We need a small programmable robot car that runs on a BBC micro:bit V2. The customer supplies classroom kits to schools and puts them out to tender again every year, so the factory cost has to stay under £9 without the micro:bit, at 20,000 cars a year. Children drive it on desks and printed mats. They will stall it and push it about by hand, and a teacher must be able to take a wheel off by hand to clear out hair.

It has to fit a 100 x 100 x 75 mm storage tray, weigh under 200 g with cells, do at least 0.2 m/s on fresh cells, turn right round in a 150 mm lane and get over the 1 mm edge of a mat. Use ordinary shop-bought cells, 4.5 V in all, with 1.5 W average draw and 45 minutes of driving. Toy rules apply: cells reachable only with a tool, and the cover's fixings must stay with the cover. The micro:bit is a 51.6 x 42 x 1.6 mm card with a 40-way edge connector at 1.27 mm. It plugs in without tools, and a child may push it with 30 N. The lessons need obstacle ranging ahead, line following, light and sound sensing, our infrared remote, a small text display, colour lights and two servo ports. Our add-on posts have M2.5 studs, 3 mm long, on a 19 x 22.2 mm pattern.

We're an electronics assembler with a small moulding shop. Our moulds only open and shut, with no side slides, and final assembly is done by hand with screwdrivers and soldering irons.

# The design

## What the car has to withstand

At 167 g (estimated) the car weighs 1.6 N. That is little, so the loads that matter come from hands:

- **Pushing the card in:** 30 N, straight down.
- **Pulling a wheel off:** tens of newtons along the shaft.
- **Holding a wheel still:** the motor must survive a stall.

The 150 mm lane sets the steering, and the 1 mm mat edge sets the clearance underneath.

## Choices that set the layout

| Question | Chosen | Rejected, and why |
|---|---|---|
| Steering | Two driven wheels and a ball, turning on the spot | Steered front wheels: with a 52 mm wheelbase and 30° of lock, the turning radius is 52/tan 30° = 90 mm, so the lane is too narrow |
| Chassis | The circuit board itself | A moulded chassis: one more large mould and more wiring, while the board is still needed. The £9 limit decides |
| Motors | N20 metal gearmotors, 19 g a pair | Plastic hobby gearmotors: about 70 mm long and 30 g each, so they would run forward over the sensor area |
| Cells | Three AAA | Three AA: 14.5 mm across, in 15.2 mm under the board |
| Card | Upright | Flat: 42 mm of card would cover the display's place |

## Stacking the height

The motors are 10 mm high and lie on the board, so the axle is 5 mm above it. With 43.6 mm tyres the underside of the 1.6 mm board is 15.2 mm above the floor. The cell box takes 12.4 mm and leaves 2.8 mm. With 38 mm tyres nothing would be left, and the box would drag on the floor.

The upright card brings the car to 65 mm. The ultrasonic module stands in front of it and covers the card's own buttons, so two more buttons go on the tail.

## Drive: speed decides the ratio, grip limits the push

0.2 m/s needs 88 rpm at the wheel. Unloaded, the motor turns at about 17,000 rpm on 4.5 V. A 151:1 gearbox gives 113 rpm, or π × 0.0436 × 113/60 = 0.26 m/s. A 210:1 gearbox would give 0.18 m/s, which is too slow.

About a quarter of the weight rests on the ball, so the drive wheels carry 1.2 N and grip with about 1 N (friction 0.8). Lifting the ball over a 1 mm edge takes about 0.27 N. Each wheel can give 73 N mm at the current limit, or 73/21.8 = 3.3 N, so the tyres slip first.

If a child holds a wheel, the driver limits the current to 0.2 V/0.68 Ω = 0.294 A. The winding then heats with 0.294² × 8.6 = 0.74 W.

There are no encoders; cost rules them out. Programs steer by time and by the line sensors.

## Wheels that come off while the motors stay

The hub fits the 3 mm D shaft. The flat carries the torque, and three crush ribs grip only the last 3.5 mm, so the wheel goes on and off by hand with an estimated 20 to 100 N.

That force must not drag the motor along. Gussets inside each clamp stand on both sides of the gearbox's rear plate. The pair that takes the pull can use only the plate's corners, about 2.4 mm² in all, because gears and posts fill the rest. At 100 N that is 42 MPa, and ABS yields at about 40 to 45, so there is no margin. Before release the hub's ribs, now crushed by 0.1 mm, must be eased, or the clamps moulded in a stronger plastic.

## The card's 30 N

The card's middle stands 27.2 mm ahead of the axle and the ball 52.2 mm ahead. The ball takes 30 × 27.2/52.2 = 16 N and each wheel 7 N; with the push 17 mm to one side, one wheel takes all 14.4 N. The board is weakest where it narrows to 50 mm between the tyres: 14.4 N × 24 mm = 346 N mm, which gives 6 × 346/(50 × 1.6²) = 16 MPa. FR4 stands over 300 MPa in bending.

The ball presses on the cage's flange, and the flange on the board, so the snap fingers carry none of this load.

## Cells, supply and leads

The box is moulded for this car, with 0.6 mm of plastic between each cell's crown and the board, and 1.2 mm below it in the lid. It hangs on the four screws that hold the motor clamps, so it needs no fixings of its own. The lid has two captive screws. Cheeks stand 0.5 mm proud of each plus button and keep a reversed cell from making contact.

Two leads run in channels in the tray's back, which the board closes, to a keyed plug under the nose. A resetting fuse there holds 1.5 A. One slide switch cuts off the cells. Each motor has two short bare wires to the board, and no cable crosses a moving joint.

## Pieces and how they are made

At 20,000 a year moulds pay for themselves. Each injection-moulded shape must leave a mould that only opens and shuts.

| Piece | Material | Process | What it asks of the shape |
|---|---|---|---|
| Chassis board | FR4 | Etched, routed, filled by machine | Flat; everything mounts through holes or on pads |
| Hub | ABS | Injection moulding | Draft both ways from the ridge |
| Tyre | Natural rubber | Compression moulding | Loose core for the hollows |
| Motor clamp | ABS | Injection moulding | Tunnel widens toward the foot |
| Gearbox sleeve | ABS | Injection moulding | Hollow widens toward the clamp |
| Caster cage | Acetal | Injection moulding | Windows above the snap lips |
| Cell tray, cell lid | PA6 | Injection moulding | All pockets open up or down |

The main bought parts are the gearmotors, card, ultrasonic module, display, sockets, switch, cell contacts, steel ball, solder nuts and screws.

## Assembly and service

1. Solder the board, including its six M2.5 nuts.
2. Press nuts, inserts and contacts into the tray, solder the plug's two leads to the contacts from the tray's back, and set it under the board on its two pegs.
3. Lay the motors on top, set the clamps over them and drive four screws down into the tray's nuts. Solder the motor wires. Push a sleeve over each gearbox, up to the board's edge.
4. Screw on the cage, snap in the ball and plug in the cell box.
5. Push on the wheels, fit cells and lid, and plug in the display, ultrasonic module and card.

Wheels, card and modules are meant to come off by hand, and cells need a screwdriver. Changing a motor means pulling off its wheel and gearbox sleeve, unplugging the display above it, unsoldering two wires and taking out two screws that also hold the cell box.

## Check against the brief

| Target | Verdict |
|---|---|
| 100 x 100 x 75 mm | Met: 89.8 wide, 88.8 long over the cage's flange, 65 high |
| Under 200 g | 167 g estimated; to be weighed |
| 0.2 m/s on fresh cells | 0.26 m/s calculated without load; to be tested. It falls to about 0.20 at 3.5 V |
| Turn in 150 mm | Met: the nose sweeps a 122 mm circle |
| 1 mm mat edge | Clearance met: the cage's fingers are lowest, at 1.5 mm. The climb, 0.27 N against about 1 N of grip, is to be tested |
| 4.5 V, 1.5 W | 4.5 V met. Motors take about 0.9 W, and the ultrasonic module, display and line sensors up to 0.075 A × 4.5 V = 0.34 W. That leaves 0.26 W for the card and the four colour lights, which alone would take 0.9 W at full white, so 1.5 W holds only with them dimmed: 0.26/0.9 = 29% would leave the card nothing, so a program library for the car must cap their brightness at 15%, which would take 0.14 W and leave the card 0.12 W. That library isn't in the model yet. To be tested |
| 45 minutes | 0.25 Ah/0.333 A = 0.75 h until the rail is too low for the colour lights; no margin, to be tested. If it falls short, the lights need a boosted supply |
| Wheel off by hand | Open until the hub's ribs or the clamps are changed; then to be tested, with the clamp's gussets at the tight end |
| Stalling and pushing by hand | Not shown. The winding's temperature at 0.74 W has to be worked out and tested, and so has the load on the gear teeth when a hand presses the car down and pushes it |
| 30 N on the card | Met in the board (16 MPa). The motors' output bushes, only 1.3 mm long, and the solder joints are to be tested |
| Toy rules for cells | Met in the layout: two captive screws. A lid of 0.6 mm along each cell could wear or crack open, so it is 1.2 mm there, which leaves 3.4 − 0.6 = 2.8 mm under it. It is to be drop tested |
| Lesson functions | Each has its pins on the card, but five of these also drive the card's own lights, which must then be off. The two light sensors sit on the nose, ahead of the ultrasonic module, which would shade them further back, and are read with the colour lights off; performance to be tested |
| Add-on posts | Partly missed: the nuts fit, but the display covers them, so posts taller than 11.6 mm need it unplugged. Question to the buyer: may the display stay off while taller posts are on? |
| £9 | Not costed: parts, moulds and assembly time have to be priced at 20,000 a year before release |

Other trade-offs: from straight ahead the ultrasonic module hides the lower rows of the card's lights. The gearboxes are bought open to hair and dust. A child's hair could be caught, so a thin sleeve closes each one from its clamp to its outer plate, which lies inside the wheel, at the cost of two more parts to fit. Four ribs in the sleeve grip that plate. The lid is also the skid when the nose lifts about 10°, and wears there; a wear test has to show how fast, and if the cells could be laid bare, the lid must be thickened at that edge.

design.py (build123d, millimetres) builds the pieces and their assembly, and ends with product, the parts list, where each made piece names the folder of its shop programs. Its other words: bodies: what moves as one, the first standing still; joins: how the copies of a body hold; joints: a tree, each at 0 in the pose drawn; holds_by: the pair that keeps a setting, or hand, or load; stops: copies that meet at the end of a range; couples: gears, screws, belts and cables; rolls: how it runs on the floor; cables: drawn only; order: each copy with the way it comes from, and how far; show: about six seconds of the product at work; along: threaded on before the wire is fixed; yearly: how many are made in a year; spec: the ratings, loads, sizes and flows of such a product; drives: what moves each axis. Part 1 of 2:

FILE: design.py
"""Programmable teaching car for the micro:bit: a circuit-board chassis on two gearmotor wheels and a ball caster.

The axle lies along x at y = 0, the nose points to -y, and +x is the car's left.
"""
import math

from build123d import *


UP = (Align.CENTER, Align.CENTER, Align.MIN)
DOWN = (Align.CENTER, Align.CENTER, Align.MAX)
SIDES = (1, -1)  # left, right
DRAFT = 1.0
PITCH, PIN, PIN_GRIP = 2.54, 0.64, 0.6  # 0.1 inch headers

# Wheels
TYRE_D, TYRE_W, TRACK = 43.6, 18.4, 71.4
CROWN_DROP, SHOULDER_R = 1.7, 2.4
GROOVES, GROOVE_W, GROOVE_DEPTH, GROOVE_SWAY, GROOVE_FALL = 20, 2.8, 1.6, 1.35, 1.3
TREAD_RIB_W, TREAD_RIB_DROP = 0.9, 0.3
LIP_BORE, LIP_T = 29.0, 2.4
TYRE_ROOM_D, TYRE_WEB = 35.4, 5.0  # air room each side of the web
HUB_D, HUB_WALL, HUB_FACE, HUB_BACK = 26.4, 1.7, 5.7, -4.2  # along the axle from the tyre's middle
HUB_PANEL_D, HUB_PAD_D, HUB_RELIEF = 21.8, 7.2, 0.2
HUB_RIDGE_H, HUB_RIDGE_W = 0.9, 1.8
HUB_BOSS_D, HUB_BOSS_END, HUB_RIBS, HUB_RIB_T = 7.2, -3.8, 6, 1.2
HUB_TEETH, HUB_TOOTH_W, HUB_TOOTH_END = 12, 3.2, -8.2
SLOT_L, SLOT_W, SLOT_BAR, SLOT_DEPTH = 5.6, 1.1, 2.5, 4.0
BORE_PLAY, BORE_RIB_R, BORE_RIB_CRUSH = 0.04, 0.25, 0.1  # three crush ribs hold the hub on its shaft
BORE_RIB_L, BORE_RIB_RAMP = 3.5, 0.5  # they grip only the shaft's end, so the wheel goes on and off by hand
TYRE_STRETCH = 0.9  # on the diameter
WHEEL_TURN = -18

# N20 gearmotor, along its shaft from the gearbox's face
MOTOR_W, MOTOR_H, GEARBOX_L, CAN_L, CAP_L = 12.0, 10.0, 9.0, 14.0, 1.0
MOTOR_FACE_X = 30.7
SHAFT_D, SHAFT_FLAT, SHAFT_L = 3.0, 2.5, 9.3
PLATE_T, MID_PLATE = 0.7, -6.1
POST_D, POST_AT, FACE_HOLES = 2.4, (3.9, -3.0), 9.0
TAG_SPAN, TAG_L = 7.0, 1.8
CAN_WALL, ROTOR_D, SPINDLE_D, COMMUTATOR_D = 0.5, 7.6, 1.0, 2.0
MODULE, PINION_TEETH, WHEEL_TEETH, MESHES = 0.15, 13, 30, 6
GEAR_W, GEAR_GAP, LAY_ANGLE, RUNNING_PLAY = 1.0, 0.1, 33, 0.06
GEAR_CENTRES = MODULE * (PINION_TEETH + WHEEL_TEETH) / 2
STAGE = WHEEL_TEETH / PINION_TEETH
RATIO = STAGE**MESHES  # 151:1
CAN_END = -GEARBOX_L - CAN_L
CAP_END = CAN_END - CAP_L
LAY = (GEAR_CENTRES * math.cos(math.radians(LAY_ANGLE)), GEAR_CENTRES * math.sin(math.radians(LAY_ANGLE)))
# The five cluster gears, from the output back to the motor: lay pin (1, -1) or shaft line (0), and the wheel's height
CLUSTERS = [(1, -3.05), (0, -4.15), (-1, -5.25), (0, -7.15), (1, -8.25)]
LONG_CLUSTER = 3

# Chassis board
AXLE_Z = TYRE_D / 2
BOARD_T = 1.6
BOARD_TOP = AXLE_Z - MOTOR_H / 2
BOARD_Z = BOARD_TOP - BOARD_T
NOSE_Y, NOSE_R, NOSE_CENTRE_Y, NOSE_BLEND = -59.6, 46.9, -13.8, 20.0
WING_Y, WING_R, WAIST_R = -24.0, 5.0, 2.5
TAIL_Y, TAIL_W, TAIL_R = 28.7, 50.0, 10.0
M2_HOLE, M25_HOLE = 2.2, 2.7
TOOLING_AT, TOOLING_D = (-15.5, -32.7), 1.15

# Motor clamps
CLAMP_X, CLAMP_SCREW_SPAN = 20.5, 26.4
CLAMP_IN, CLAMP_OUT, CLAMP_W, CLAMP_H, CLAMP_ROOF = -10.0, 4.4, 14.8, 11.7, 1.5
EAR_W, EAR_T, EAR_R = 8.3, 2.0, 3.6
CLAMP_CRUSH, CLAMP_RIB_R, CLAMP_RIB_SPAN, CLAMP_PLAY = 0.2, 0.5, 5.4, 0.2
GUSSET_T, GUSSET_GAP, SHOULDER_ANGLE, CATCH_LEG = 0.9, 1.1, 40, 1.6  # each side of the gearbox's rear plate
CLAMP_SCREWS = [(s * CLAMP_X, k * CLAMP_SCREW_SPAN / 2) for s in SIDES for k in SIDES]

# Gearbox sleeves, from the board's edge to the gearbox's face
SLEEVE_L, SLEEVE_WALL, SLEEVE_PLAY = MOTOR_FACE_X - TAIL_W / 2 - 0.1, 0.8, 0.1
SLEEVE_RIB_R, SLEEVE_RIB_SPAN, SLEEVE_CRUSH = 0.4, 6.0, 0.1

# Caster
BALL_D, BALL_Y, BALL_PLAY = 12.0, -52.2, 0.15
CASTER_SPAN = 14.6
FLANGE_L, FLANGE_W, FLANGE_R = 22.0, 15.8, 1.5
FLANGE_NOTCH_W, FLANGE_WAIST = 5.4, 6.0
FLANGE_T = BOARD_Z - BALL_D - 0.05
FINGERS, FINGER_W, FINGER_IN, FINGER_OUT, FINGER_L, FINGER_BARB = 4, 4.8, 4.5, 8.5, 13.7, 0.35
WINDOW_IN, WINDOW_W = 4.3, 2.6  # windows over the fingers' lips
JOINT_ROOM_W, JOINT_ROOM_DEPTH = 2.0, 1.4  # room for the receiver's solder joints
CASTER_NUTS = [(s * CASTER_SPAN / 2, BALL_Y) for s in SIDES]

# Solder nuts, M2.5
NUT_D, NUT_H, NUT_SHANK, NUT_SHANK_L, NUT_THREAD, NUT_HOLE = 5.6, 1.5, 4.1, 1.4, 2.5, 4.2
STRUT_NUTS = [(s * 9.5, y) for s in SIDES for y in (-11.8, 10.4)]  # for struts with M2.5 studs of 3 mm, which fill the nut and stay inside the board

# Cell box for three IEC 60086 LR03 (AAA) cells, 9.8 to 10.5 across and 43.5 to 44.5 long; its z counts down from the board
CELL_D, CELL_L, CELL_PITCH, CELL_ROOM = 10.3, 44.3, 11.4, 10.6
TRAY_Y, TRAY_W, TRAY_R, TRAY_WALL, TRAY_SKIN, TRAY_DRAFT = -7.5, 36.0, 1.5, 1.2, 0.6, 0.5  # the skin is what is left at a cell's crown
CONTACT_W, CONTACT_H, CONTACT_T, CONTACT_BUTTON, CONTACT_TAG = 9.0, 7.0, 0.3, 1.4, (2.4, 1.8)
SPRING_D, SPRING_TIP_D, SPRING_WIRE, SPRING_FITTED, SPRING_FREE = 6.0, 3.6, 0.45, 3.0, 6.5
CONTACT_SLOT, CONTACT_PLAY, CHEEK_T, PIP_GAP, SPRING_GAP = 1.0, 0.2, 0.9, 4.2, 6.6
CONTACT_RIDGE_SPAN, CONTACT_RIB_R, CONTACT_CRUSH = 8.0, 0.2, 0.15
CHANNEL_W, CHANNEL_FLOOR_W, CHANNEL_DEPTH, GALLERY_W, PLINTH_OUT, LEAD_D = 6.2, 2.6, 1.5, 3.3, 2.0, 1.0
LUG_R, LUG_H, LUG_FLOOR, CLAMP_NUT_AF = 3.4, 3.2, 1.4, 4.0
PEG_D, PEGS = 1.9, [(s * 14.0, -4.2) for s in SIDES]
MARK_Y, MARK_L, MARK_W = 12.0, 3.4, 1.0
LID_SPLIT, SKIRT_L, SKIRT_SLANT, LID_PLAY, LID_RIB_T, LID_RIB_H, LID_EDGE_R, LID_SKIN = 6.9, 32.0, 1.5, 0.15, 0.9, 2.5, 0.9, 1.2
LID_SCREW_X, LID_SCREW_Y, BOSS_R, TAB_T, TAB_ROOT = 20.6, 2.0, 3.0, 1.6, 10.0
LID_SCREW_L, LID_THREAD_L, LID_WAIST, LID_HOLE, INSERT_D, INSERT_L = 8.0, 3.0, 1.4, 1.8, 3.0, 3.0
CELL_AXIS = TRAY_SKIN + CELL_ROOM / 2
BOX_H = CELL_AXIS + CELL_ROOM / 2 + LID_SKIN
TRAY_H, CONTACT_SEAT = 2 * CELL_AXIS - TRAY_WALL, CELL_AXIS - CONTACT_H / 2
POCKET_L, POCKET_W = CONTACT_T + SPRING_FITTED + CELL_L + CONTACT_BUTTON, TRAY_W - 2 * TRAY_WALL
TRAY_L, CRADLE_L = POCKET_L + 2 * TRAY_WALL, POCKET_L - 2 * (CONTACT_SLOT + CHEEK_T)
GALLERY_Y = POCKET_L / 2 - CONTACT_SLOT + GALLERY_W / 2
CELLS = [(CELL_PITCH, -1), (0, 1), (-CELL_PITCH, -1)]  # x, and the way that plus points along y
LUGS = [(x, y - TRAY_Y) for x, y in CLAMP_SCREWS]
LID_SCREWS = [(s * LID_SCREW_X, LID_SCREW_Y) for s in SIDES]
QUADRANTS = ((1, -1), (1, 1), (-1, 1), (-1, -1))
BATTERY_SOCKET_AT, PH_PITCH, PH_MOUTH = (-22.5, -44.5), 2.0, 4.4  # JST PH

# micro:bit V2 and its edge socket
CARD_W, CARD_H, CARD_T, CARD_R = 51.6, 42.0, 1.6, 3.0
CARD_Y, CARD_SEAT = -28.0, 5.2
CARD_WAYS, CARD_PITCH, FINGER_H, PLATING = 40, 1.27, 5.6, 0.05
CARD_RINGS, CARD_RING_Y, CARD_HOLE = (2.5, 10.5, 19.5, 28.5, 36.5), 7.3, 4.0  # counted in ways
MATRIX_Y, MATRIX_PITCH, CARD_BUTTON_X, TOUCH_Y = 20.2, 4.0, 19.5, 33.8
CARD_FIDUCIAL, CARD_MICROPHONE, SPEAKER_W, SPEAKER_T = (24.0, 21.0), (8.0, 31.6), 10.0, 3.0
SOCKET_L, SOCKET_W, SOCKET_H, SOCKET_TAIL, CONTACT_PINCH = 55.4, 6.0, 11.0, 1.3, 0.15
SOCKET_Y = CARD_Y + CARD_T / 2
WAYS = [(k - (CARD_WAYS - 1) / 2) * CARD_PITCH for k in range(CARD_WAYS)]
RINGS = [(WAYS[0] + k * CARD_PITCH, CARD_RING_Y) for k in CARD_RINGS]

# Four-way sockets, ultrasonic module and display
STRIP_H, STRIP_T = 10.6, 2.5
SONAR_SOCKET_Y, DISPLAY_SOCKET_Y = -34.7, -14.2
SONAR_W, SONAR_H, SONAR_T, SONAR_Y, SONAR_RISE = 45.0, 20.0, 1.6, -39.0, 19.3
SONAR_HOLES, SONAR_HOLE = (41.6, 16.8), 1.7
TRANSDUCER_D, TRANSDUCER_L, TRANSDUCER_SPAN, TRANSDUCER_MOUTH = 16.0, 12.0, 26.0, 13.0
MESH_PITCH, MESH_WIRE, CRYSTAL_Y, SONAR_CHIP_Y, SONAR_CHIP_W = 0.8, 0.3, 7.2, 1.0, 3.9
SONAR_PIN_Y = STRIP_H + STRIP_T / 2 - SONAR_RISE
DISPLAY_W, DISPLAY_T, DISPLAY_PIN_Y = 27.0, 1.2, -12.1
DISPLAY_HOLES, DISPLAY_HOLE = (22.8, 23.0), 2.2
GLASS_W, GLASS_L, GLASS_LEDGE, GLASS_T, GLASS_Y = 26.6, 19.3, 3.3, 0.75, 0.65
FLEX_W, NOTCH_W, NOTCH_DEPTH = 12.0, 13.6, 1.8

# Parts on the board: x, y and turn
SWITCH_AT, SWITCH_TRAVEL, SWITCH_PIN_PITCH = (35.7, -33.5, -30), 2.4, 4.7
SWITCH_L, SWITCH_W, SWITCH_H, SWITCH_SHEET, KNOB, KNOB_H = 12.5, 6.8, 6.5, 0.3, 4.0, 11.5
BUTTONS, BUTTON_W, BUTTON_H, BUTTON_TRAVEL = [(-9.6, 21.0, 90), (9.6, 21.0, 90)], 6.0, 3.3, 0.25
COLOUR_LEDS = [(-27.0, -46.0, -40), (27.0, -46.0, 40), (19.4, 22.0, 135), (-19.4, 22.0, -135)]
PORT_Y, RECEIVER_Y, MICROPHONE_AT = 25.0, -51.3, (-35.7, -30.4)
LINE_SENSORS, LINE_PINS = [(s * 5.4, -40.3) for s in SIDES], (PITCH, 2.8)
LIGHT_SENSORS = [(s * 16.0, -54.5) for s in SIDES]  # ahead of the ultrasonic module's shade
WIRE_X, WIRE_Y = 3.6, 4.3
SOLDER_JOINTS = [(x + i * LINE_PINS[0] / 2, y + j * LINE_PINS[1] / 2) for x, y in LINE_SENSORS for i, j in QUADRANTS] + [(i * WIRE_X, j * WIRE_Y) for i, j in QUADRANTS]
SWITCH_HOLE, PORT_HOLE, RECEIVER_HOLE, LEAD_HOLE = 1.5, 1.0, 0.9, 0.8


def on_board(x, y, turn=0):
    return Pos(x, y, BOARD_TOP) * Rot(0, 0, turn)


def under_board(x, y, turn=0):
    return Pos(x, y, BOARD_Z) * Rot(0, 0, turn) * Rot(0, 180, 0)


def on_axle(side, x):
    """z points outward along the axle and y up."""
    return Location(Plane((side * x, 0, AXLE_Z), x_dir=(0, side, 0), z_dir=(side, 0, 0)))


def along_y(x, y, z, way):
    return Location(Plane((x, y, z), x_dir=(1, 0, 0), z_dir=(0, way, 0)))


def slope(length, angle=DRAFT):
    return length * math.tan(math.radians(angle))


# ---------------------------------------------------------------- chassis board
def board_outline():
    with BuildSketch() as outline:
        with Locations((0, NOSE_CENTRE_Y)):
            Circle(NOSE_R)
        with Locations((0, NOSE_Y)):
            Rectangle(2 * NOSE_R, WING_Y - NOSE_Y, align=(Align.CENTER, Align.MIN), mode=Mode.INTERSECT)
        with Locations((0, WING_Y)):
            Rectangle(TAIL_W, TAIL_Y - WING_Y, align=(Align.CENTER, Align.MIN))
        fillet(outline.vertices().group_by(Axis.Y)[-1], TAIL_R)
        fillet(outline.vertices().group_by(Axis.Y)[0], NOSE_BLEND)
        corners = outline.vertices().filter_by(lambda v: abs(v.Y - WING_Y) < 0.01).sort_by(Axis.X)
        fillet([corners[0], corners[-1]], WING_R)
        fillet(outline.vertices().filter_by(lambda v: abs(v.Y - WING_Y) < 0.01 and abs(v.X) < TAIL_W / 2 + 0.01), WAIST_R)
    return outline.sketch


def make_chassis_board():
    with BuildPart() as board:
        extrude(board_outline(), BOARD_T)
        with BuildSketch():
            with Locations(*CLAMP_SCREWS, *PEGS):
                Circle(M2_HOLE / 2)
            with Locations(*CASTER_NUTS, *STRUT_NUTS):
                Circle(NUT_HOLE / 2)
            with Locations(TOOLING_AT):
                Circle(TOOLING_D / 2)
            with Locations(Location(SWITCH_AT[:2], SWITCH_AT[2])), GridLocations(0, SWITCH_PIN_PITCH, 1, 3):
                Circle(SWITCH_HOLE / 2)
            with Locations((0, PORT_Y)), GridLocations(PITCH, PITCH, 3, 2):
                Circle(PORT_HOLE / 2)
            with Locations((0, RECEIVER_Y)), GridLocations(PITCH, 0, 3, 1):
                Circle(RECEIVER_HOLE / 2)
            with Locations(MICROPHONE_AT), GridLocations(PITCH, 0, 2, 1):
                Circle(LEAD_HOLE / 2)
            with Locations(*LINE_SENSORS), GridLocations(*LINE_PINS, 2, 2):
                Circle(LEAD_HOLE / 2)
            with GridLocations(2 * WIRE_X, 2 * WIRE_Y, 2, 2):
                Circle(LEAD_HOLE / 2)
        extrude(amount=BOARD_T, mode=Mode.SUBTRACT)
    return board.part


# ---------------------------------------------------------------- wheels
def tread_groove():
    """One S-shaped groove at +y, with the rib that crosses it."""
    r, half = TYRE_D / 2, TYRE_W / 2 + 0.6
    floor, rib = r - GROOVE_DEPTH, TREAD_RIB_W / 2
    with BuildPart() as groove:
        with BuildSketch(Plane.XZ.offset(-r - 1)):
            with BuildLine():
                for x in (-GROOVE_W / 2, GROOVE_W / 2):
                    ThreePointArc((x, 0), (x - GROOVE_SWAY, half / 2), (x, half))
                    ThreePointArc((x, 0), (x + GROOVE_SWAY, -half / 2), (x, -half))
                for z in (-half, half):
                    Line((-GROOVE_W / 2, z), (GROOVE_W / 2, z))
            make_face()
        extrude(amount=r - LIP_BORE / 2)
        with BuildSketch(Plane.XZ):
            with BuildLine():
                Polyline((floor - GROOVE_FALL, half + 1), (0, half + 1), (0, -half - 1), (floor - GROOVE_FALL, -half - 1))
                ThreePointArc((floor - GROOVE_FALL, -half - 1), (floor, 0), (floor - GROOVE_FALL, half + 1))
            make_face()
            Polygon((0, -rib), (r - TREAD_RIB_DROP, -rib), (r - TREAD_RIB_DROP, rib), (0, rib), align=None)
        revolve(axis=Axis.Z, mode=Mode.SUBTRACT)
    return groove.part


def make_tyre():
    r, half, seat = TYRE_D / 2, TYRE_W / 2, (HUB_D - TYRE_STRETCH) / 2
    lip, room, web, ridge = LIP_BORE / 2, TYRE_ROOM_D / 2, TYRE_WEB / 2, HUB_RIDGE_W / 2
    groove = tread_groove()
    with BuildPart() as tyre:
        with BuildSketch(Plane.XZ) as section:
            with BuildLine():
                ThreePointArc((r - CROWN_DROP, -half), (r, 0), (r - CROWN_DROP, half))
                for s in SIDES:
                    Polyline((r - CROWN_DROP, s * half), (lip, s * half), (lip, s * (half - LIP_T)), (room - 0.8, s * (half - LIP_T)), (room, s * web),
                             (seat, s * web), (seat, s * ridge), (seat + HUB_RIDGE_H, s * ridge / 2))
                Line((seat + HUB_RIDGE_H, -ridge / 2), (seat + HUB_RIDGE_H, ridge / 2))
            make_face()
            fillet(section.vertices().filter_by(lambda v: v.X > room + 1), SHOULDER_R)
            fillet(section.vertices().filter_by(lambda v: abs(v.X - lip) < 0.01), 0.5)
            fillet(section.vertices().filter_by(lambda v: room - 0.81 < v.X < room + 0.01 and abs(v.Y) < half - 1), 1.0)
        revolve(axis=Axis.Z)
        with PolarLocations(0, GROOVES):
            add(groove, mode=Mode.SUBTRACT)
    return tyre.part


def d_section(d, flat):
    """A round with one flat toward -x."""
    with BuildSketch() as section:
        Circle(d / 2)
        with Locations((d / 2 - flat, 0)):
            Rectangle(d, d, align=(Align.MAX, Align.CENTER), mode=Mode.SUBTRACT)
    return section.sketch


def hub_bore():
    """It takes the 3 mm D shaft of an N20 gearmotor, whose end stops on its floor. The flat lies away from the slot and carries the torque."""
    end = MOTOR_FACE_X + SHAFT_L - TRACK / 2
    with BuildPart() as bore:
        with BuildSketch(Plane.XY.offset(end)):
            add(d_section(SHAFT_D + BORE_PLAY, SHAFT_FLAT + BORE_PLAY / 2))
        extrude(amount=HUB_BOSS_END - end)
        with Locations((0, 0, end - BORE_RIB_L)), PolarLocations(SHAFT_D / 2 - BORE_RIB_CRUSH + BORE_RIB_R, 3, start_angle=-90, angular_range=180, endpoint=True):
            Cylinder(BORE_RIB_R, BORE_RIB_L, align=UP, mode=Mode.SUBTRACT)
            Cone(BORE_RIB_R / 3, BORE_RIB_R, BORE_RIB_RAMP, align=DOWN, mode=Mode.SUBTRACT)
    return bore.part


def hub_slot():
    """The T in the face, which opens into the end of the bore."""
    with BuildPart() as slot:
        with BuildSketch(Plane.XY.offset(HUB_FACE)):
            Rectangle(SLOT_L, SLOT_W, align=(Align.MIN, Align.CENTER))
            Rectangle(SLOT_W, SLOT_BAR)
        extrude(amount=-SLOT_DEPTH, taper=0.75 * DRAFT)
    return slot.part


def make_hub():
    r, ridge = HUB_D / 2, HUB_RIDGE_W / 2
    panel = HUB_FACE - HUB_RELIEF
    inside = panel - HUB_WALL
    bore, slot = hub_bore(), hub_slot()
    boss, gap = HUB_BOSS_D / 2, 2 * r * math.sin(math.pi / HUB_TEETH) - HUB_TOOTH_W
    with BuildPart() as tooth_gap:
        with BuildSketch(Plane.YZ.offset(r - 2 * HUB_WALL)) as notch:
            Polygon(*[(s * y, z) for s in SIDES for y, z in ((gap / 2 - 0.2, HUB_BACK), (gap / 2, HUB_TOOTH_END + 0.6), (gap / 2 + 0.7, HUB_TOOTH_END - 0.1))[::s]], align=None)
            fillet(notch.vertices().group_by(Axis.Y)[-1], 0.5)
        extrude(amount=3 * HUB_WALL)
    with BuildPart() as hub:
        with BuildSketch(Plane.XZ) as section:
            Polygon((0, HUB_FACE), (HUB_PAD_D / 2, HUB_FACE), (HUB_PAD_D / 2 + HUB_RELIEF, panel), (HUB_PANEL_D / 2 - HUB_RELIEF, panel), (HUB_PANEL_D / 2, HUB_FACE),
                    (r - slope(HUB_FACE), HUB_FACE), (r, ridge), (r + HUB_RIDGE_H, ridge / 2), (r + HUB_RIDGE_H, -ridge / 2), (r, -ridge),
                    (r + slope(HUB_TOOTH_END), HUB_TOOTH_END), (r - HUB_WALL + slope(inside - HUB_TOOTH_END), HUB_TOOTH_END), (r - HUB_WALL, inside),
                    (boss, inside), (boss - slope(inside - HUB_BOSS_END), HUB_BOSS_END), (0, HUB_BOSS_END), align=None)
            fillet(section.vertices().group_by(Axis.Y)[-1].sort_by(Axis.X)[-1], 0.8)
            fillet(section.vertices().filter_by(lambda v: abs(v.Y - inside) < 0.01), 0.5)
        revolve(axis=Axis.Z)
        with BuildSketch(Plane.XY.offset(inside)):  # spokes behind the face
            with PolarLocations((boss + r - HUB_WALL) / 2, HUB_RIBS, start_angle=30):
                Rectangle(r - HUB_WALL - boss + 1, HUB_RIB_T)
        extrude(amount=-inside - 1, taper=DRAFT)
        with PolarLocations(0, HUB_TEETH, start_angle=180 / HUB_TEETH - WHEEL_TURN):
            add(tooth_gap.part, mode=Mode.SUBTRACT)
        add(bore, mode=Mode.SUBTRACT)
        with Locations((0, 0, HUB_BOSS_END)):
            Cone(SHAFT_D / 2 + 0.3, SHAFT_D / 2 - 0.6, 0.6, align=UP, mode=Mode.SUBTRACT)
        add(slot, mode=Mode.SUBTRACT)
    return hub.part


# ---------------------------------------------------------------- motor clamp
def clamp_tunnel(past=1.0):
    """The room for the motor; it runs past each end of the clamp."""
    ceiling, half = CLAMP_H - CLAMP_ROOF, (MOTOR_W + CLAMP_PLAY) / 2
    with BuildPart() as tunnel:
        with BuildSketch(Plane.YZ.offset(CLAMP_IN - past)) as section:
            Polygon((-half - slope(ceiling), 0), (half + slope(ceiling), 0), (half, ceiling), (-half, ceiling), align=None)
            fillet(section.vertices().group_by(Axis.Y)[-1], 0.6)
        extrude(amount=CLAMP_OUT - CLAMP_IN + 2 * past)
    return tunnel.part


def clamp_block():
    with BuildPart() as block:
        with BuildSketch():
            with Locations((CLAMP_IN, 0)):
                Rectangle(CLAMP_OUT - CLAMP_IN, CLAMP_W, align=(Align.MIN, Align.CENTER))
        extrude(amount=CLAMP_H, taper=DRAFT)
    return block.part


def make_motor_clamp():
    ceiling, face = CLAMP_H - CLAMP_ROOF, MOTOR_FACE_X - CLAMP_X
    plate, wall = face - GEARBOX_L, CLAMP_W / 2 - 0.8
    can_middle, can_length = (CLAMP_IN + plate) / 2, plate - CLAMP_IN
    block, tunnel = clamp_block(), clamp_tunnel()
    with BuildPart() as clamp:
        add(block)
        fillet(clamp.edges().filter_by(Axis.X).group_by(Axis.Z)[-1], 1.0)
        with BuildSketch() as ears:
            end = CLAMP_SCREW_SPAN / 2 + EAR_R
            Polygon(*[(s * x, s * y) for s in SIDES for x, y in ((EAR_R + 0.1, -end), (EAR_W / 2, -CLAMP_W / 2 + 1), (EAR_W / 2, CLAMP_W / 2 - 1), (EAR_R + 0.1, end))], align=None)
            fillet(ears.vertices().filter_by(lambda v: abs(v.Y) > CLAMP_W), EAR_R)
        extrude(amount=EAR_T, taper=DRAFT)
        fillet(clamp.edges().filter_by(Axis.X).filter_by(lambda e: abs(e.center().Z - EAR_T) < 0.01 and abs(e.center().Y) < CLAMP_W / 2), 0.6)
        add(tunnel, mode=Mode.SUBTRACT)
        with BuildSketch(Plane.XY.offset(ceiling)):  # two ribs bear on the can's top
            with Locations((can_middle, 0)), GridLocations(0, CLAMP_RIB_SPAN, 1, 2):
                Rectangle(can_length - 2, 0.9)
        extrude(amount=MOTOR_H - ceiling, taper=10)
        with Locations((can_middle, 0, MOTOR_H)), GridLocations(can_length - 3, CLAMP_RIB_SPAN, 2, 2):  # the screws crush these pips, which take up the tolerances
            Cone(0.05, 0.25, CLAMP_CRUSH, align=DOWN)
        with BuildSketch():  # four upright ribs square the can to the axle
            with Locations((can_middle, 0)), GridLocations(can_length - 5, MOTOR_W - CLAMP_CRUSH + 2 * CLAMP_RIB_R, 2, 2):
                Circle(CLAMP_RIB_R)
        extrude(amount=ceiling)
        # Gussets in the roof's corners take the corners of the gearbox's rear plate between them. The shoulder beside the can bears the push
        # on the wheel; the catch bears the pull, and fills only the tip of the corner, clear of the gears and posts
        shoulder, catch = (MOTOR_W + 2 * CLAMP_PLAY) / 2, (MOTOR_W / 2 + MOTOR_H / 2 - CATCH_LEG) / math.sqrt(2)
        for x, angle, distance in ((plate - GUSSET_T, SHOULDER_ANGLE, shoulder), (plate + GUSSET_GAP, 45, catch)):
            with BuildSketch(Plane.YZ.offset(x)):
                with Locations(*[Location((0, MOTOR_H / 2), turn) * Pos(distance, 0) for turn in (angle, 180 - angle)]):
                    Rectangle(MOTOR_W / 2, MOTOR_W, align=(Align.MIN, Align.CENTER))
                Rectangle(2 * wall, ceiling + 0.3, align=(Align.CENTER, Align.MIN), mode=Mode.INTERSECT)
            extrude(amount=GUSSET_T)
        with GridLocations(0, CLAMP_SCREW_SPAN, 1, 2):
            Cylinder(M2_HOLE / 2, EAR_T, align=UP, mode=Mode.SUBTRACT)
    return clamp.part


def make_gearbox_sleeve():
    """Placed like its gearmotor. The gearbox's outer plate crushes the ends of its four ribs."""
    with BuildPart() as sleeve:
        for wall, mode in ((SLEEVE_WALL, Mode.ADD), (0, Mode.SUBTRACT)):
            room = 2 * (SLEEVE_PLAY + slope(SLEEVE_L) + wall)
            with BuildSketch(Plane.XY.offset(-SLEEVE_L)):
                RectangleRounded(MOTOR_W + room, MOTOR_H + room, 0.6 + wall)
            extrude(amount=SLEEVE_L, taper=DRAFT, mode=mode)
        with Locations((0, 0, -SLEEVE_L)), GridLocations(MOTOR_W + 2 * (SLEEVE_RIB_R - SLEEVE_CRUSH), SLEEVE_RIB_SPAN, 2, 2):
            Cone(SLEEVE_RIB_R - 0.15, SLEEVE_RIB_R, SLEEVE_L, align=UP)
    return sleeve.part


# ---------------------------------------------------------------- caster cage: z = 0 lies against the board
def finger_face():
    """A finger's inner face as (radius, z), from the flange down to its lip."""
    r, centre = BALL_D / 2 + BALL_PLAY, BALL_D / 2 - BOARD_Z
    lip = BALL_D / 2 - FINGER_BARB
    angle = math.acos(lip / r)
    return [(r + slope(-centre), 0), (r, centre - r * math.tan(angle / 2)), (lip, centre - r * math.sin(angle))]


def cage_window():
    """What the mould's blade takes out above one finger's lip."""
    face = finger_face()
    depth = -face[-1][1]
    with BuildPart() as window:
        with BuildSketch(Plane.XZ):
            Polygon((0, 0), *face, (0, -depth), align=None)
        revolve(axis=Axis.Z)
        with BuildSketch():
            with Locations((WINDOW_IN, 0)):
                Rectangle(FINGER_OUT, WINDOW_W, align=(Align.MIN, Align.CENTER))
        extrude(amount=-FINGER_L, taper=DRAFT, mode=Mode.INTERSECT)
    return window.part


def make_caster_cage():
    face, window = finger_face(), cage_window()
    lip, lip_z = face[-1]
    seat, centre = BALL_D / 2 + BALL_PLAY, BALL_D / 2 - BOARD_Z
    with BuildPart() as beside_lip:  # the lip is as wide as its window
        with Locations((0, 0, centre)):
            Cone(seat + slope(FINGER_L + centre), seat, FINGER_L + centre, align=DOWN)
            Box(2 * FINGER_OUT, WINDOW_W - 0.6, FINGER_L, align=DOWN, mode=Mode.SUBTRACT)
    with BuildPart() as finger:
        with BuildSketch(Plane.XZ):
            Polygon((FINGER_IN, 0), (FINGER_IN + slope(FINGER_L), -FINGER_L), (FINGER_OUT - 0.5, -FINGER_L), (FINGER_OUT - slope(FINGER_L - 1.5), 1.5 - FINGER_L),
                    (FINGER_OUT, 0), align=None)
        extrude(amount=FINGER_W, both=True)
        with BuildSketch(Plane.YZ):
            Trapezoid(FINGER_W + 0.1, FINGER_L + 1, 90 - DRAFT, rotation=180, align=(Align.CENTER, Align.MIN))
        extrude(amount=FINGER_OUT + 1, mode=Mode.INTERSECT)
        with BuildSketch(Plane.XZ):  # the seat round the ball, with a lead-in at its mouth
            with BuildLine():
                RadiusArc((0, centre + seat), (seat, centre), seat)
                Polyline((seat, centre), *face[1:], (lip + 0.02, lip_z - 0.5), (lip + 0.5, -FINGER_L), (0, -FINGER_L), (0, centre + seat))
            make_face()
        revolve(axis=Axis.Z, mode=Mode.SUBTRACT)
        add(beside_lip.part, mode=Mode.SUBTRACT)
    with BuildPart() as cage:
        with BuildSketch() as flange:
            RectangleRounded(FLANGE_L, FLANGE_W, FLANGE_R)
            with GridLocations(0, FLANGE_WAIST + FLANGE_W, 1, 2):
                Rectangle(FLANGE_NOTCH_W, FLANGE_W, mode=Mode.SUBTRACT)
            fillet(flange.vertices().filter_by(lambda v: abs(v.X) < FLANGE_NOTCH_W and abs(v.Y) > FLANGE_WAIST), 0.9)
        extrude(amount=-FLANGE_T, taper=DRAFT)
        with PolarLocations(0, FINGERS, start_angle=45):
            add(finger.part)
            add(window, mode=Mode.SUBTRACT)
        with BuildSketch():
            with Locations((0, RECEIVER_Y - BALL_Y)):
                SlotCenterToCenter(2 * PITCH, JOINT_ROOM_W)
        extrude(amount=-JOINT_ROOM_DEPTH, taper=DRAFT, mode=Mode.SUBTRACT)
        with GridLocations(CASTER_SPAN, 0, 2, 1):
            Cylinder(M25_HOLE / 2, FLANGE_T, align=DOWN, mode=Mode.SUBTRACT)
    return cage.part


# ---------------------------------------------------------------- cell box: the tray's back on z = 0
def box_block(height, length=TRAY_L):
    """The outside that tray and lid share."""
    with BuildPart() as block:
        with BuildSketch():
            RectangleRounded(TRAY_W, length, TRAY_R)
        extrude(amount=height, taper=TRAY_DRAFT)
    return block.part


def cell_rooms():
    with BuildPart() as rooms:
        with BuildSketch(Plane.XZ):
            with Locations(*[(x, CELL_AXIS) for x, _ in CELLS]):
                Circle(CELL_ROOM / 2)
        extrude(amount=CRADLE_L / 2, both=True)
    return rooms.part


def skirt_outline(play=0.0):
    """The lid's skirt, or the gap for it in the tray's side wall, seen along x."""
    half = SKIRT_L / 2 + play
    with BuildSketch() as outline:
        Polygon((-half, LID_SPLIT), (half, LID_SPLIT), (half + SKIRT_SLANT, TRAY_H), (-half - SKIRT_SLANT, TRAY_H), align=None)
    return outline.sketch


def lead_ways():
    """Hollows in the tray's back, which the board closes: a channel between each two cells, a gallery for the solder tag at each end, and the leads' way out."""
    with BuildPart() as ways:
        with BuildSketch(Plane.XZ):
            with GridLocations(CELL_PITCH, 0, 2, 1):
                Polygon((-CHANNEL_W / 2, 0), (CHANNEL_W / 2, 0), (CHANNEL_FLOOR_W / 2, CHANNEL_DEPTH), (-CHANNEL_FLOOR_W / 2, CHANNEL_DEPTH), align=None)
        extrude(amount=GALLERY_Y, both=True)
        with BuildSketch():
            with GridLocations(0, 2 * GALLERY_Y, 1, 2):
                RectangleRounded(POCKET_W, GALLERY_W, 0.5)
        extrude(amount=CHANNEL_DEPTH, taper=DRAFT)
        with Locations((TRAY_W / 2, -GALLERY_Y, 0)):  # it grips both leads against the board
            Box(4 * TRAY_WALL, 2.2 * LEAD_D, LEAD_D, align=UP)
    return ways.part


def insert_seats():
    with BuildPart() as seats:
        with Locations(*LID_SCREWS):
            Cylinder(INSERT_D / 2, INSERT_L + 0.5, align=UP)
    return seats.part


def make_cell_tray():
    body, plinth = box_block(TRAY_H), box_block(CONTACT_SEAT, TRAY_L + 2 * PLINTH_OUT)
    rooms, ways, seats, gap = cell_rooms(), lead_ways(), insert_seats(), skirt_outline(LID_PLAY)
    slot_y, wall_x = POCKET_L / 2 - CONTACT_SLOT, (TRAY_W - TRAY_WALL) / 2
    with BuildPart() as tray:
        add([body, plinth])
        with BuildSketch(Plane.XY.offset(CONTACT_SEAT)):
            RectangleRounded(POCKET_W, POCKET_L, 0.3)
        extrude(amount=TRAY_H, taper=-TRAY_DRAFT, mode=Mode.SUBTRACT)
        with BuildSketch(Plane.XY.offset(CONTACT_SEAT)):  # the corners beside the outer cells are cored
            Rectangle(POCKET_W, CRADLE_L)
            Rectangle(2 * CELL_PITCH, CRADLE_L, mode=Mode.SUBTRACT)
        extrude(amount=TRAY_WALL - CONTACT_SEAT, taper=TRAY_DRAFT, mode=Mode.SUBTRACT)
        add(rooms, mode=Mode.SUBTRACT)
        # Cheeks keep the contacts in their slots. Those at a plus end stand 0.5 proud of the button: the pip passes them, a reversed cell's flat end doesn't.
        with BuildSketch(Plane.XY.offset(CONTACT_SEAT)):
            Rectangle(2 * wall_x, TRAY_L - TRAY_WALL)
            Rectangle(TRAY_W, CRADLE_L, mode=Mode.SUBTRACT)
            for way in SIDES:
                for x, span in ((way * CELL_PITCH, 0), (-way * CELL_PITCH / 2, CELL_PITCH)):
                    with Locations((x, way * (slot_y + CONTACT_SLOT))):
                        Rectangle(span + CONTACT_W + CONTACT_PLAY, 2 * CONTACT_SLOT, mode=Mode.SUBTRACT)
                    with Locations((x, way * (slot_y + CONTACT_CRUSH - CONTACT_RIB_R))), GridLocations(span + CONTACT_RIDGE_SPAN, 0, 2, 1):
                        Circle(CONTACT_RIB_R)  # the contact's ridges crush these ribs, so it stays in while the lid is off
            for x, plus in CELLS:
                for way, width in ((plus, PIP_GAP), (-plus, SPRING_GAP)):
                    with Locations((x, way * (slot_y - CHEEK_T / 2))):
                        Rectangle(width, 2 * CHEEK_T, mode=Mode.SUBTRACT)
        extrude(amount=CONTACT_H, taper=TRAY_DRAFT)
        extrude(Plane.YZ * gap, TRAY_W, both=True, mode=Mode.SUBTRACT)  # room for the lid's skirts, and for fingers to pick the cells out
        with BuildSketch():  # four lugs on the motor clamps' screws
            with Locations(*LUGS):
                Circle(LUG_R)
            with Locations(*[(math.copysign((CLAMP_X + wall_x) / 2, x), y) for x, y in LUGS]):
                Rectangle(CLAMP_X - wall_x, 2 * LUG_R)
            Rectangle(2 * wall_x, TRAY_L, mode=Mode.SUBTRACT)
        extrude(amount=LUG_H, taper=DRAFT)
        with BuildSketch(Plane.XY.offset(LUG_FLOOR)):  # ISO 10511 M2 nuts are pushed in, and neither turn nor drop out
            with Locations(*LUGS):
                RegularPolygon(CLAMP_NUT_AF / 2 - 0.03, 6, major_radius=False, rotation=30)
        extrude(amount=LUG_H, taper=-DRAFT, mode=Mode.SUBTRACT)
        with BuildSketch():  # two bosses for the lid
            with Locations(*LID_SCREWS):
                Circle(BOSS_R)
            with Locations(*[(math.copysign((LID_SCREW_X + wall_x) / 2, x), y) for x, y in LID_SCREWS]):
                Rectangle(LID_SCREW_X - wall_x, 1.4 * BOSS_R)
        extrude(amount=LID_SPLIT, taper=TRAY_DRAFT)
        add([ways, seats], mode=Mode.SUBTRACT)
        with Locations(*LUGS, *LID_SCREWS):
            Cylinder(M2_HOLE / 2, LID_SPLIT, align=UP, mode=Mode.SUBTRACT)
        with BuildSketch():
            with Locations(*[(way * CELL_PITCH, way * (slot_y + CONTACT_SLOT / 2)) for way in SIDES]):  # the solder tags reach through to the galleries
                Rectangle(CONTACT_TAG[0] + 0.4, CONTACT_SLOT)
            with Locations(*[(x, way * MARK_Y) for x, _ in CELLS for way in SIDES]):  # plus and minus are pierced through each cradle
                Rectangle(MARK_L, MARK_W)
            with Locations(*[(x, plus * MARK_Y) for x, plus in CELLS]):
                Rectangle(MARK_W, MARK_L)
        extrude(amount=CONTACT_SEAT, mode=Mode.SUBTRACT)
        with Locations(*[(x, y - TRAY_Y) for x, y in PEGS]):
            Cone(PEG_D / 2 - 0.03, PEG_D / 2, BOARD_T - 0.3, align=DOWN)
        chamfer(tray.edges().group_by(Axis.Z)[0], 0.3)
    return tray.part


def make_cell_lid():
    body, rooms, skirt = box_block(BOX_H), cell_rooms(), skirt_outline()
    inside, lip_h = POCKET_W / 2 + 0.05, TRAY_H - CONTACT_SEAT - CONTACT_H - 0.1
    with BuildPart() as lid:
        with BuildSketch(Plane.YZ):
            add(skirt)
            with Locations((0, TRAY_H)):
                Rectangle(TRAY_L, BOX_H - TRAY_H, align=(Align.CENTER, Align.MIN))
        extrude(amount=TRAY_W, both=True)
        add(body, mode=Mode.INTERSECT)
        fillet(lid.edges().group_by(Axis.Z)[-1], LID_EDGE_R)  # it is the car's skid
        with BuildSketch(Plane.XY.offset(TRAY_H)):
            Rectangle(2 * inside, TRAY_L)
        extrude(amount=LID_SPLIT - TRAY_H, taper=-TRAY_DRAFT, mode=Mode.SUBTRACT)
        add(rooms, mode=Mode.SUBTRACT)
        with BuildSketch(Plane.XY.offset(TRAY_H)):  # ribs between the cells
            with GridLocations(CELL_PITCH, 0, 2, 1):
                Rectangle(LID_RIB_T, CRADLE_L - 4 * LID_PLAY)
        extrude(amount=-LID_RIB_H, taper=DRAFT)
        with BuildSketch(Plane.XY.offset(TRAY_H)):  # lips centre the lid and keep the contacts down
            with GridLocations(0, POCKET_L - LID_RIB_T - LID_PLAY, 1, 2):
                RectangleRounded(POCKET_W - LID_PLAY, LID_RIB_T, 0.3)
        extrude(amount=-lip_h, taper=5)
        with BuildSketch(Plane.XY.offset(LID_SPLIT)) as tabs:
            root, tip = (TRAY_W - TRAY_WALL) / 2, LID_SCREW_X + BOSS_R
            with Locations((0, LID_SCREW_Y)):
                Polygon((root, -TAB_ROOT / 2), (tip, -BOSS_R), (tip, BOSS_R), (root, TAB_ROOT / 2), align=None)
            fillet(tabs.vertices().group_by(Axis.X)[-1], BOSS_R)
            mirror(about=Plane.YZ)
        extrude(amount=TAB_T, taper=DRAFT)
        with Locations(*[(x, y, LID_SPLIT) for x, y in LID_SCREWS]):  # the screws' threads are run through these holes once, and are then captive
            Cylinder(LID_HOLE / 2, TAB_T, align=UP, mode=Mode.SUBTRACT)
    return lid.part


# ---------------------------------------------------------------- cell contacts: their backs on z = 0
def contact_plate(span=0.0, button=None, tag=False):
    """Two ridges wedge it in its slot; a button meets a cell's pip."""
    with BuildPart() as plate:
        with BuildSketch():
            RectangleRounded(span + CONTACT_W, CONTACT_H, 0.8)
            if tag:
                with Locations((0, CONTACT_H / 2)):
                    RectangleRounded(CONTACT_TAG[0], 2 * CONTACT_TAG[1], 0.6)
                with Locations((0, (CONTACT_H + CONTACT_TAG[1]) / 2)):
                    Circle(0.45, mode=Mode.SUBTRACT)
        extrude(amount=CONTACT_T)
        with BuildSketch(*[Plane.YZ.offset(s * (span + CONTACT_RIDGE_SPAN) / 2) for s in SIDES]):
            Polygon((-2.0, CONTACT_T), (2.0, CONTACT_T), (0.5, CONTACT_SLOT + 0.06), (-0.5, CONTACT_SLOT + 0.06), align=None)
        extrude(amount=0.35, both=True)
        if button is not None:
            with Locations((button, 0, CONTACT_T)):
                Cone(1.9, 1.1, CONTACT_BUTTON - CONTACT_T, align=UP)
            fillet(plate.edges().group_by(Axis.Z)[-1], 0.4)
    return plate.part


def make_cell_link():
    return contact_plate(CELL_PITCH, button=CELL_PITCH / 2)


def make_plus_contact():
    return contact_plate(button=0, tag=True)


def make_minus_contact():
    return contact_plate(tag=True)


def make_cell_spring():
    """A conical coil, sold clinched to its plate; it is drawn 0.2 into the cell that it presses."""
    with BuildPart() as spring:
        Cone(SPRING_D / 2, SPRING_TIP_D / 2, SPRING_FITTED + 0.2, align=UP)
        Cone(SPRING_D / 2 - SPRING_WIRE, SPRING_TIP_D / 2 - SPRING_WIRE, SPRING_FITTED + 0.2, align=UP, mode=Mode.SUBTRACT)
    return spring.part


# ---------------------------------------------------------------- standard parts
def make_cell():
    with BuildPart() as cell:
        Cylinder(CELL_D / 2, CELL_L - 1.2, align=UP)
        chamfer(cell.edges().filter_by(GeomType.CIRCLE), 0.4)
        Cylinder(1.85, CELL_L, align=UP)
    return cell.part


def make_pan_screw(d, length, head_h):
    """ISO 7045, cross recess."""
    with BuildPart() as screw:
        with BuildSketch(Plane.XZ):
            with BuildLine():
                Polyline((0.6 * d, head_h), (0, head_h), (0, -length), (0.38 * d, -length), (d / 2, 0.12 * d - length), (d / 2, 0), (d, 0), (d, 0.42 * head_h))
                RadiusArc((d, 0.42 * head_h), (0.6 * d, head_h), -0.6 * d)
            make_face()
        revolve(axis=Axis.Z)
        for plane in (Plane.XZ, Plane.YZ):
            with BuildSketch(plane):
                Polygon((-0.55 * d, head_h), (-0.15 * d, 0.25 * head_h), (0.15 * d, 0.25 * head_h), (0.55 * d, head_h), align=None)
            extrude(amount=0.13 * d, both=True, mode=Mode.SUBTRACT)
    return screw.part


def make_lid_screw():
    """Captive: the shank is waisted between head and thread."""
    blank = make_pan_screw(2, LID_SCREW_L, 1.6)
    with BuildPart() as screw:
        add(blank)
        Cylinder(1.1, LID_SCREW_L - LID_THREAD_L, align=DOWN, mode=Mode.SUBTRACT)
        Cylinder(LID_WAIST / 2, LID_SCREW_L - LID_THREAD_L, align=DOWN)
    return screw.part


def make_lid_insert():
    with BuildPart() as insert:
        Cylinder(INSERT_D / 2, INSERT_L, align=DOWN)
        Cylinder(1.0, INSERT_L, align=DOWN, mode=Mode.SUBTRACT)
    return insert.part


def make_clamp_nut():
    """ISO 10511 M2, with a nylon insert."""
    with BuildPart() as nut:
        Cylinder(2.31, 1.6, align=UP)
        chamfer(nut.edges().filter_by(GeomType.CIRCLE), 0.25)
        with BuildSketch():
            RegularPolygon(2.0, 6, major_radius=False)
        extrude(amount=1.6, mode=Mode.INTERSECT)
        with Locations((0, 0, 1.6)):
            Cone(1.9, 1.6, 0.6, align=UP)
        Cylinder(1.0, 2.2, align=UP, mode=Mode.SUBTRACT)
    return nut.part


def make_ball():
    with BuildPart() as ball:
        Sphere(BALL_D / 2)
    return ball.part


def make_solder_nut():
    with BuildPart() as nut:
        Cylinder(NUT_D / 2, NUT_H, align=UP)
        Cylinder(NUT_SHANK / 2, NUT_SHANK_L, align=DOWN)
        Cylinder(NUT_THREAD / 2, 4 * NUT_H, mode=Mode.SUBTRACT)
        chamfer(nut.edges().group_by(Axis.Z)[-1], 0.15)
    return nut.part


# ---------------------------------------------------------------- gearmotor
def gear_section(teeth):
    """Involute teeth at 20 degrees, the first one on +x."""
    pitch, pressure = MODULE * teeth / 2, math.radians(20)
    base = pitch * math.cos(pressure)

    def half_angle(r):
        a = math.acos(min(base / r, 1))
        return (math.pi / 2 - 0.12) / teeth + math.tan(pressure) - pressure - math.tan(a) + a

    flank = [(r, half_angle(r)) for r in (pitch - 1.25 * MODULE, pitch, pitch + MODULE)]
    tooth = [(r, -a) for r, a in flank] + flank[::-1]
    with BuildSketch() as gear:
        Polygon(*[(r * math.cos(a + k * math.tau / teeth), r * math.sin(a + k * math.tau / teeth)) for k in range(teeth) for r, a in tooth], align=None)
    return gear.sketch


def gear_turns():
    """The angles at which the clusters, and last the rotor, stand in mesh."""
    turns, turn, pin = [], WHEEL_TURN, 0
    for next_pin in [p for p, _ in CLUSTERS] + [0]:
        line = LAY_ANGLE + (0 if next_pin > pin else 180)
        turn, pin = (line + 180 + 180 / PINION_TEETH - (turn - line) * STAGE) % 360, next_pin
        turns.append(turn)
    return turns


def can_section(inset=0.0):
    with BuildSketch() as section:
        Circle(MOTOR_W / 2 - inset)
        Rectangle(MOTOR_W, MOTOR_H - 2 * inset, mode=Mode.INTERSECT)
    return section.sketch


def make_gearbox_frame():
    posts = [(s * POST_AT[0], s * POST_AT[1]) for s in SIDES]
    with BuildPart() as frame:
        with BuildSketch(*[Plane.XY.offset(z) for z in (-GEARBOX_L, MID_PLATE, -PLATE_T)]):
            RectangleRounded(MOTOR_W, MOTOR_H, 0.6)
        extrude(amount=PLATE_T)
        with Locations(*posts):
            Cylinder(POST_D / 2, GEARBOX_L, align=DOWN)
        with Locations(*[(s * LAY[0], s * LAY[1]) for s in SIDES]):
            Cylinder(SPINDLE_D / 2, GEARBOX_L, align=DOWN)
        Cylinder(1.95, 0.6, align=UP)  # output bush
        Cylinder((SHAFT_D + RUNNING_PLAY) / 2, 2 * PLATE_T + 0.2, mode=Mode.SUBTRACT)
        Cylinder(1.3, GEARBOX_L, align=DOWN, mode=Mode.SUBTRACT)
        with GridLocations(FACE_HOLES, 0, 2, 1):  # M1.6
            Cylinder(0.8, PLATE_T, align=DOWN, mode=Mode.SUBTRACT)
    return frame.part


def make_cluster_gear(length=2 * GEAR_W + GEAR_GAP):
    with BuildPart() as gear:
        extrude(gear_section(WHEEL_TEETH), GEAR_W)
        extrude(gear_section(PINION_TEETH), length)
        Cylinder((SPINDLE_D + RUNNING_PLAY) / 2, length, align=UP, mode=Mode.SUBTRACT)
    return gear.part


def make_long_cluster_gear():
    return make_cluster_gear(CLUSTERS[LONG_CLUSTER - 1][1] + GEAR_W - CLUSTERS[LONG_CLUSTER][1])


def make_output_shaft():
    gear_z, tail = CLUSTERS[0][1] + GEAR_W + GEAR_GAP, CLUSTERS[LONG_CLUSTER][1]
    with BuildPart() as shaft:
        extrude(d_section(SHAFT_D, SHAFT_FLAT), SHAFT_L)
        chamfer(shaft.edges().group_by(Axis.Z)[-1], 0.2)
        with Locations((0, 0, gear_z)):
            Cylinder(SHAFT_D / 2, 0.9 - gear_z, align=UP)
            Cylinder(SPINDLE_D / 2, gear_z - tail, align=DOWN)
        extrude(Pos(0, 0, gear_z) * gear_section(WHEEL_TEETH), -PLATE_T - 0.05 - gear_z)
    return shaft.part


def make_motor_can():
    with BuildPart() as can:
        extrude(Pos(0, 0, CAN_END) * can_section(), CAN_L)
        fillet(can.edges().group_by(Axis.Z)[-1], 0.4)
        extrude(Pos(0, 0, CAN_END) * can_section(CAN_WALL), CAN_L - 1, mode=Mode.SUBTRACT)
        with Locations((0, 0, -GEARBOX_L)):
            Cylinder((SPINDLE_D + RUNNING_PLAY) / 2, 1, align=DOWN, mode=Mode.SUBTRACT)
        with Locations((0, MOTOR_H / 2, CAN_END)):  # notch that keys the cap
            Box(1.6, 2, 1.6, align=UP, mode=Mode.SUBTRACT)
        with BuildSketch(*[Plane.XZ.offset(s * MOTOR_H / 2) for s in SIDES]):  # dents that locate the magnets
            with Locations((0, CAN_END + CAN_L / 2)), GridLocations(4.0, 0, 2, 1):
                SlotOverall(5.0, 0.6, rotation=90)
        extrude(amount=0.2, both=True, mode=Mode.SUBTRACT)
    return can.part


def make_motor_cap():
    with BuildPart() as cap:
        extrude(Pos(0, 0, CAP_END) * can_section(), CAP_L)
        extrude(Pos(0, 0, CAN_END) * can_section(CAN_WALL), 2.0)
        with Locations((0, 0, CAN_END)):
            Box(TAG_SPAN + 1, 5.0, 2.0, align=UP, mode=Mode.SUBTRACT)  # brush chamber
            with Locations((0, MOTOR_H / 2 - CAN_WALL / 2)):
                Box(1.6, CAN_WALL, 1.6, align=UP)
        with Locations((0, 0, CAP_END)):
            Cylinder(2.5, 1.2, align=DOWN)
            Cylinder((SPINDLE_D + RUNNING_PLAY) / 2, 4, mode=Mode.SUBTRACT)
            with GridLocations(TAG_SPAN, 0, 2, 1):
                Box(0.3, 1.5, 4, mode=Mode.SUBTRACT)
    return cap.part


def make_motor_brush():
    """A solder tag, and the leaf that lies on the commutator."""
    reach = COMMUTATOR_D / 2 + 0.02
    with BuildPart() as brush:
        with BuildSketch(Plane.YZ.offset(TAG_SPAN / 2)):
            with Locations((0, CAP_END - TAG_L)):
                RectangleRounded(1.5, TAG_L + CAP_L + 1.6, 0.5, align=(Align.CENTER, Align.MIN))
            with Locations((0, CAP_END - TAG_L + 0.7)):
                Circle(0.35, mode=Mode.SUBTRACT)
        extrude(amount=0.15, both=True)
        with BuildSketch(Plane.XY.offset(CAN_END + 0.4)):
            Polygon((TAG_SPAN / 2, 0.4), (TAG_SPAN / 2, 0.6), (1.5, reach + 0.15), (-0.6, reach + 0.15), (-0.6, reach), (1.5, reach), align=None)
        extrude(amount=0.9)
    return brush.part


def make_motor_magnet():
    with BuildPart() as magnet:
        with BuildSketch(Plane.XY.offset(CAN_END + 3.5)):
            Circle(MOTOR_W / 2 - CAN_WALL)
            Circle(ROTOR_D / 2 + 0.25, mode=Mode.SUBTRACT)
            Polygon((0, 0), (MOTOR_W, -MOTOR_W), (MOTOR_W, MOTOR_W), align=None, mode=Mode.INTERSECT)
        extrude(amount=8.0)
    return magnet.part

def make_motor_rotor():  # spindle, three-pole core, commutator and pinion
    pinion_z = CLUSTERS[-1][1]
    with BuildPart() as rotor:
        with BuildSketch(Plane.XY.offset(CAN_END + 4)):
            Circle(ROTOR_D / 2)
            Circle(ROTOR_D / 2 - 0.6, mode=Mode.SUBTRACT)
            with PolarLocations(ROTOR_D / 2, 3, start_angle=60):
                Rectangle(2.0, 1.2, mode=Mode.SUBTRACT)
            with PolarLocations(0, 3):
                Rectangle(ROTOR_D / 2 - 0.3, 1.2, align=(Align.MIN, Align.CENTER))
            Circle(1.1)
        extrude(amount=7.0)
        with Locations((0, 0, CAP_END - 1)):
            Cylinder(SPINDLE_D / 2, pinion_z - CAP_END + 1, align=UP)
        with Locations((0, 0, CAN_END + 0.05)):
            Cylinder(COMMUTATOR_D / 2, 2.5, align=UP)
        extrude(Pos(0, 0, pinion_z) * gear_section(PINION_TEETH), GEAR_W - 0.05)
    return rotor.part


def make_motor_winding():
    with BuildPart() as coil:
        with BuildSketch(Plane.YZ.offset(1.2)):
            with Locations((0, CAN_END + 7.5)):
                RectangleRounded(3.0, 8.8, 0.9)
                Rectangle(1.2, 7.0, mode=Mode.SUBTRACT)
        extrude(amount=1.6)
    return coil.part


# ---------------------------------------------------------------- parts soldered to the board: z = 0 is its face
def make_card_socket():
    """Upright edge socket for the micro:bit's 1.6 mm card, 40 ways at 1.27."""
    with BuildPart() as socket:
        with BuildSketch():
            RectangleRounded(SOCKET_L, SOCKET_W, 1.2)
        extrude(amount=SOCKET_H)
        with Locations((0, 0, CARD_SEAT)):
            Box(CARD_W + 0.2, CARD_T + 0.2, SOCKET_H, align=UP, mode=Mode.SUBTRACT)
        chamfer(socket.faces().sort_by(Axis.Z)[-1].inner_wires()[0].edges(), 0.3)
        with Locations(*[(x, 0) for x in WAYS]):
            Box(0.6, CARD_T + 2, SOCKET_H, align=UP, mode=Mode.SUBTRACT)
        with Locations((0, -SOCKET_W / 2, 0)):
            Box(CARD_W - 0.6, SOCKET_W - CARD_T, 0.35, align=UP, mode=Mode.SUBTRACT)
    return socket.part


def make_socket_contacts():
    """Forty forks, whose two leaves pinch the card."""
    jaw, tail = CARD_T / 2 - CONTACT_PINCH, -SOCKET_W / 2 - SOCKET_TAIL
    back, touch, t = CARD_T / 2 + 1, CARD_SEAT + 3, 0.3
    leaf = [(back - t, t), (back - t, touch - 2), (jaw, touch - 0.4), (jaw, touch + 0.4), (back - t, touch + 1.5), (back, touch + 1.5), (jaw + t, touch + 0.2),
            (jaw + t, touch - 0.3), (back, touch - 1.9)]
    with BuildPart() as contacts:
        with BuildSketch(*[Plane.YZ.offset(x) for x in WAYS]):
            Polygon(*leaf, (back, 0), (tail, 0), (tail, t), (-back, t), *[(-y - PLATING * (y < CARD_T / 2), z) for y, z in reversed(leaf)], align=None)
        extrude(amount=0.28, both=True)
    return contacts.part


def make_strip_socket():
    with BuildPart() as socket:
        Box(4 * PITCH + 0.4, STRIP_T, STRIP_H, align=UP)
        with BuildSketch(Plane.XY.offset(STRIP_H)):
            with GridLocations(PITCH, 0, 4, 1):
                Rectangle(1.6, 1.6)
        extrude(amount=-0.5, taper=40, mode=Mode.SUBTRACT)
        with Locations((0, 0, STRIP_H)), GridLocations(PITCH, 0, 4, 1):
            Box(PIN_GRIP, PIN_GRIP, 7.0, align=DOWN, mode=Mode.SUBTRACT)
    return socket.part


def make_strip_feet():
    with BuildPart() as feet:
        with Locations(*[((k - 1.5) * PITCH, (-1) ** (k + 1) * (STRIP_T / 2 + 0.55)) for k in range(4)]):
            Box(0.8, 1.1, 0.35, align=UP)
    return feet.part


def make_switch_base():
    inner = SWITCH_H - SWITCH_SHEET
    with BuildPart() as base:
        Box(SWITCH_W - 2 * SWITCH_SHEET, SWITCH_L - 0.2, inner, align=UP)
        with Locations((0, 0, 2.9)), GridLocations(0, 7.4, 1, 2):  # lugs that hold the shell
            Box(SWITCH_W, 2.6, 1.5)
        with Locations((0, 0, inner)):
            Box(KNOB + 1.1, KNOB + 2 * SWITCH_TRAVEL + 2.6, 2.05, align=DOWN, mode=Mode.SUBTRACT)
        Box(SWITCH_W, SWITCH_L - 3, 0.5, align=UP, mode=Mode.SUBTRACT)
        with GridLocations(0, SWITCH_PIN_PITCH, 1, 3):
            Box(1.1, 0.6, 3.0, align=UP, mode=Mode.SUBTRACT)
    return base.part


def make_switch_shell():
    skirt = 1.3
    with BuildPart() as shell:
        with BuildSketch(Plane.YZ) as side:
            with Locations((0, skirt)):
                Rectangle(SWITCH_L, SWITCH_H - skirt, align=(Align.CENTER, Align.MIN))
                SlotOverall(4.8, 1.3, rotation=90, mode=Mode.SUBTRACT)
            fillet(side.vertices().group_by(Axis.Y)[0], 0.8)
            with Locations((0, 2.9)), GridLocations(7.4, 0, 2, 1):
                Rectangle(2.6, 1.5, mode=Mode.SUBTRACT)
        extrude(amount=SWITCH_W / 2, both=True)
        fillet(shell.edges().filter_by(Axis.Y).group_by(Axis.Z)[-1], SWITCH_SHEET)
        Box(SWITCH_W - 2 * SWITCH_SHEET, SWITCH_L, SWITCH_H - SWITCH_SHEET, align=UP, mode=Mode.SUBTRACT)
        Box(KNOB + 0.1, KNOB + SWITCH_TRAVEL, SWITCH_H, align=UP, mode=Mode.SUBTRACT)
    return shell.part


def make_switch_pins():
    with BuildPart() as pins:
        with Locations((0, 0, 3.0)), GridLocations(0, SWITCH_PIN_PITCH, 1, 3):
            Box(1.1, 0.6, 8.8, align=DOWN)
    return pins.part


def make_switch_knob():
    inner = SWITCH_H - SWITCH_SHEET
    with BuildPart() as knob:
        with Locations((0, 0, inner - 0.03)):
            Box(KNOB + 1, KNOB + SWITCH_TRAVEL + 2.4, 2.0, align=DOWN)
            Box(KNOB, KNOB, KNOB_H - inner, align=UP)
        with BuildSketch(Plane.YZ):
            with Locations((0, KNOB_H)), GridLocations(0.9, 0, 4, 1):
                Rectangle(0.5, 0.5, rotation=45)
        extrude(amount=KNOB, both=True, mode=Mode.SUBTRACT)
    return knob.part


def make_button_body():
    with BuildPart() as body:
        Box(BUTTON_W, BUTTON_W, BUTTON_H, align=UP)
        with Locations((0, 0, BUTTON_H)):
            Cylinder(2.15, 0.65 + BUTTON_TRAVEL, align=DOWN, mode=Mode.SUBTRACT)
            with GridLocations(4.3, 4.3, 2, 2):
                Cylinder(0.55, 0.55, align=UP)
        fillet(body.edges().group_by(Axis.Z)[-1], 0.25)
    return body.part
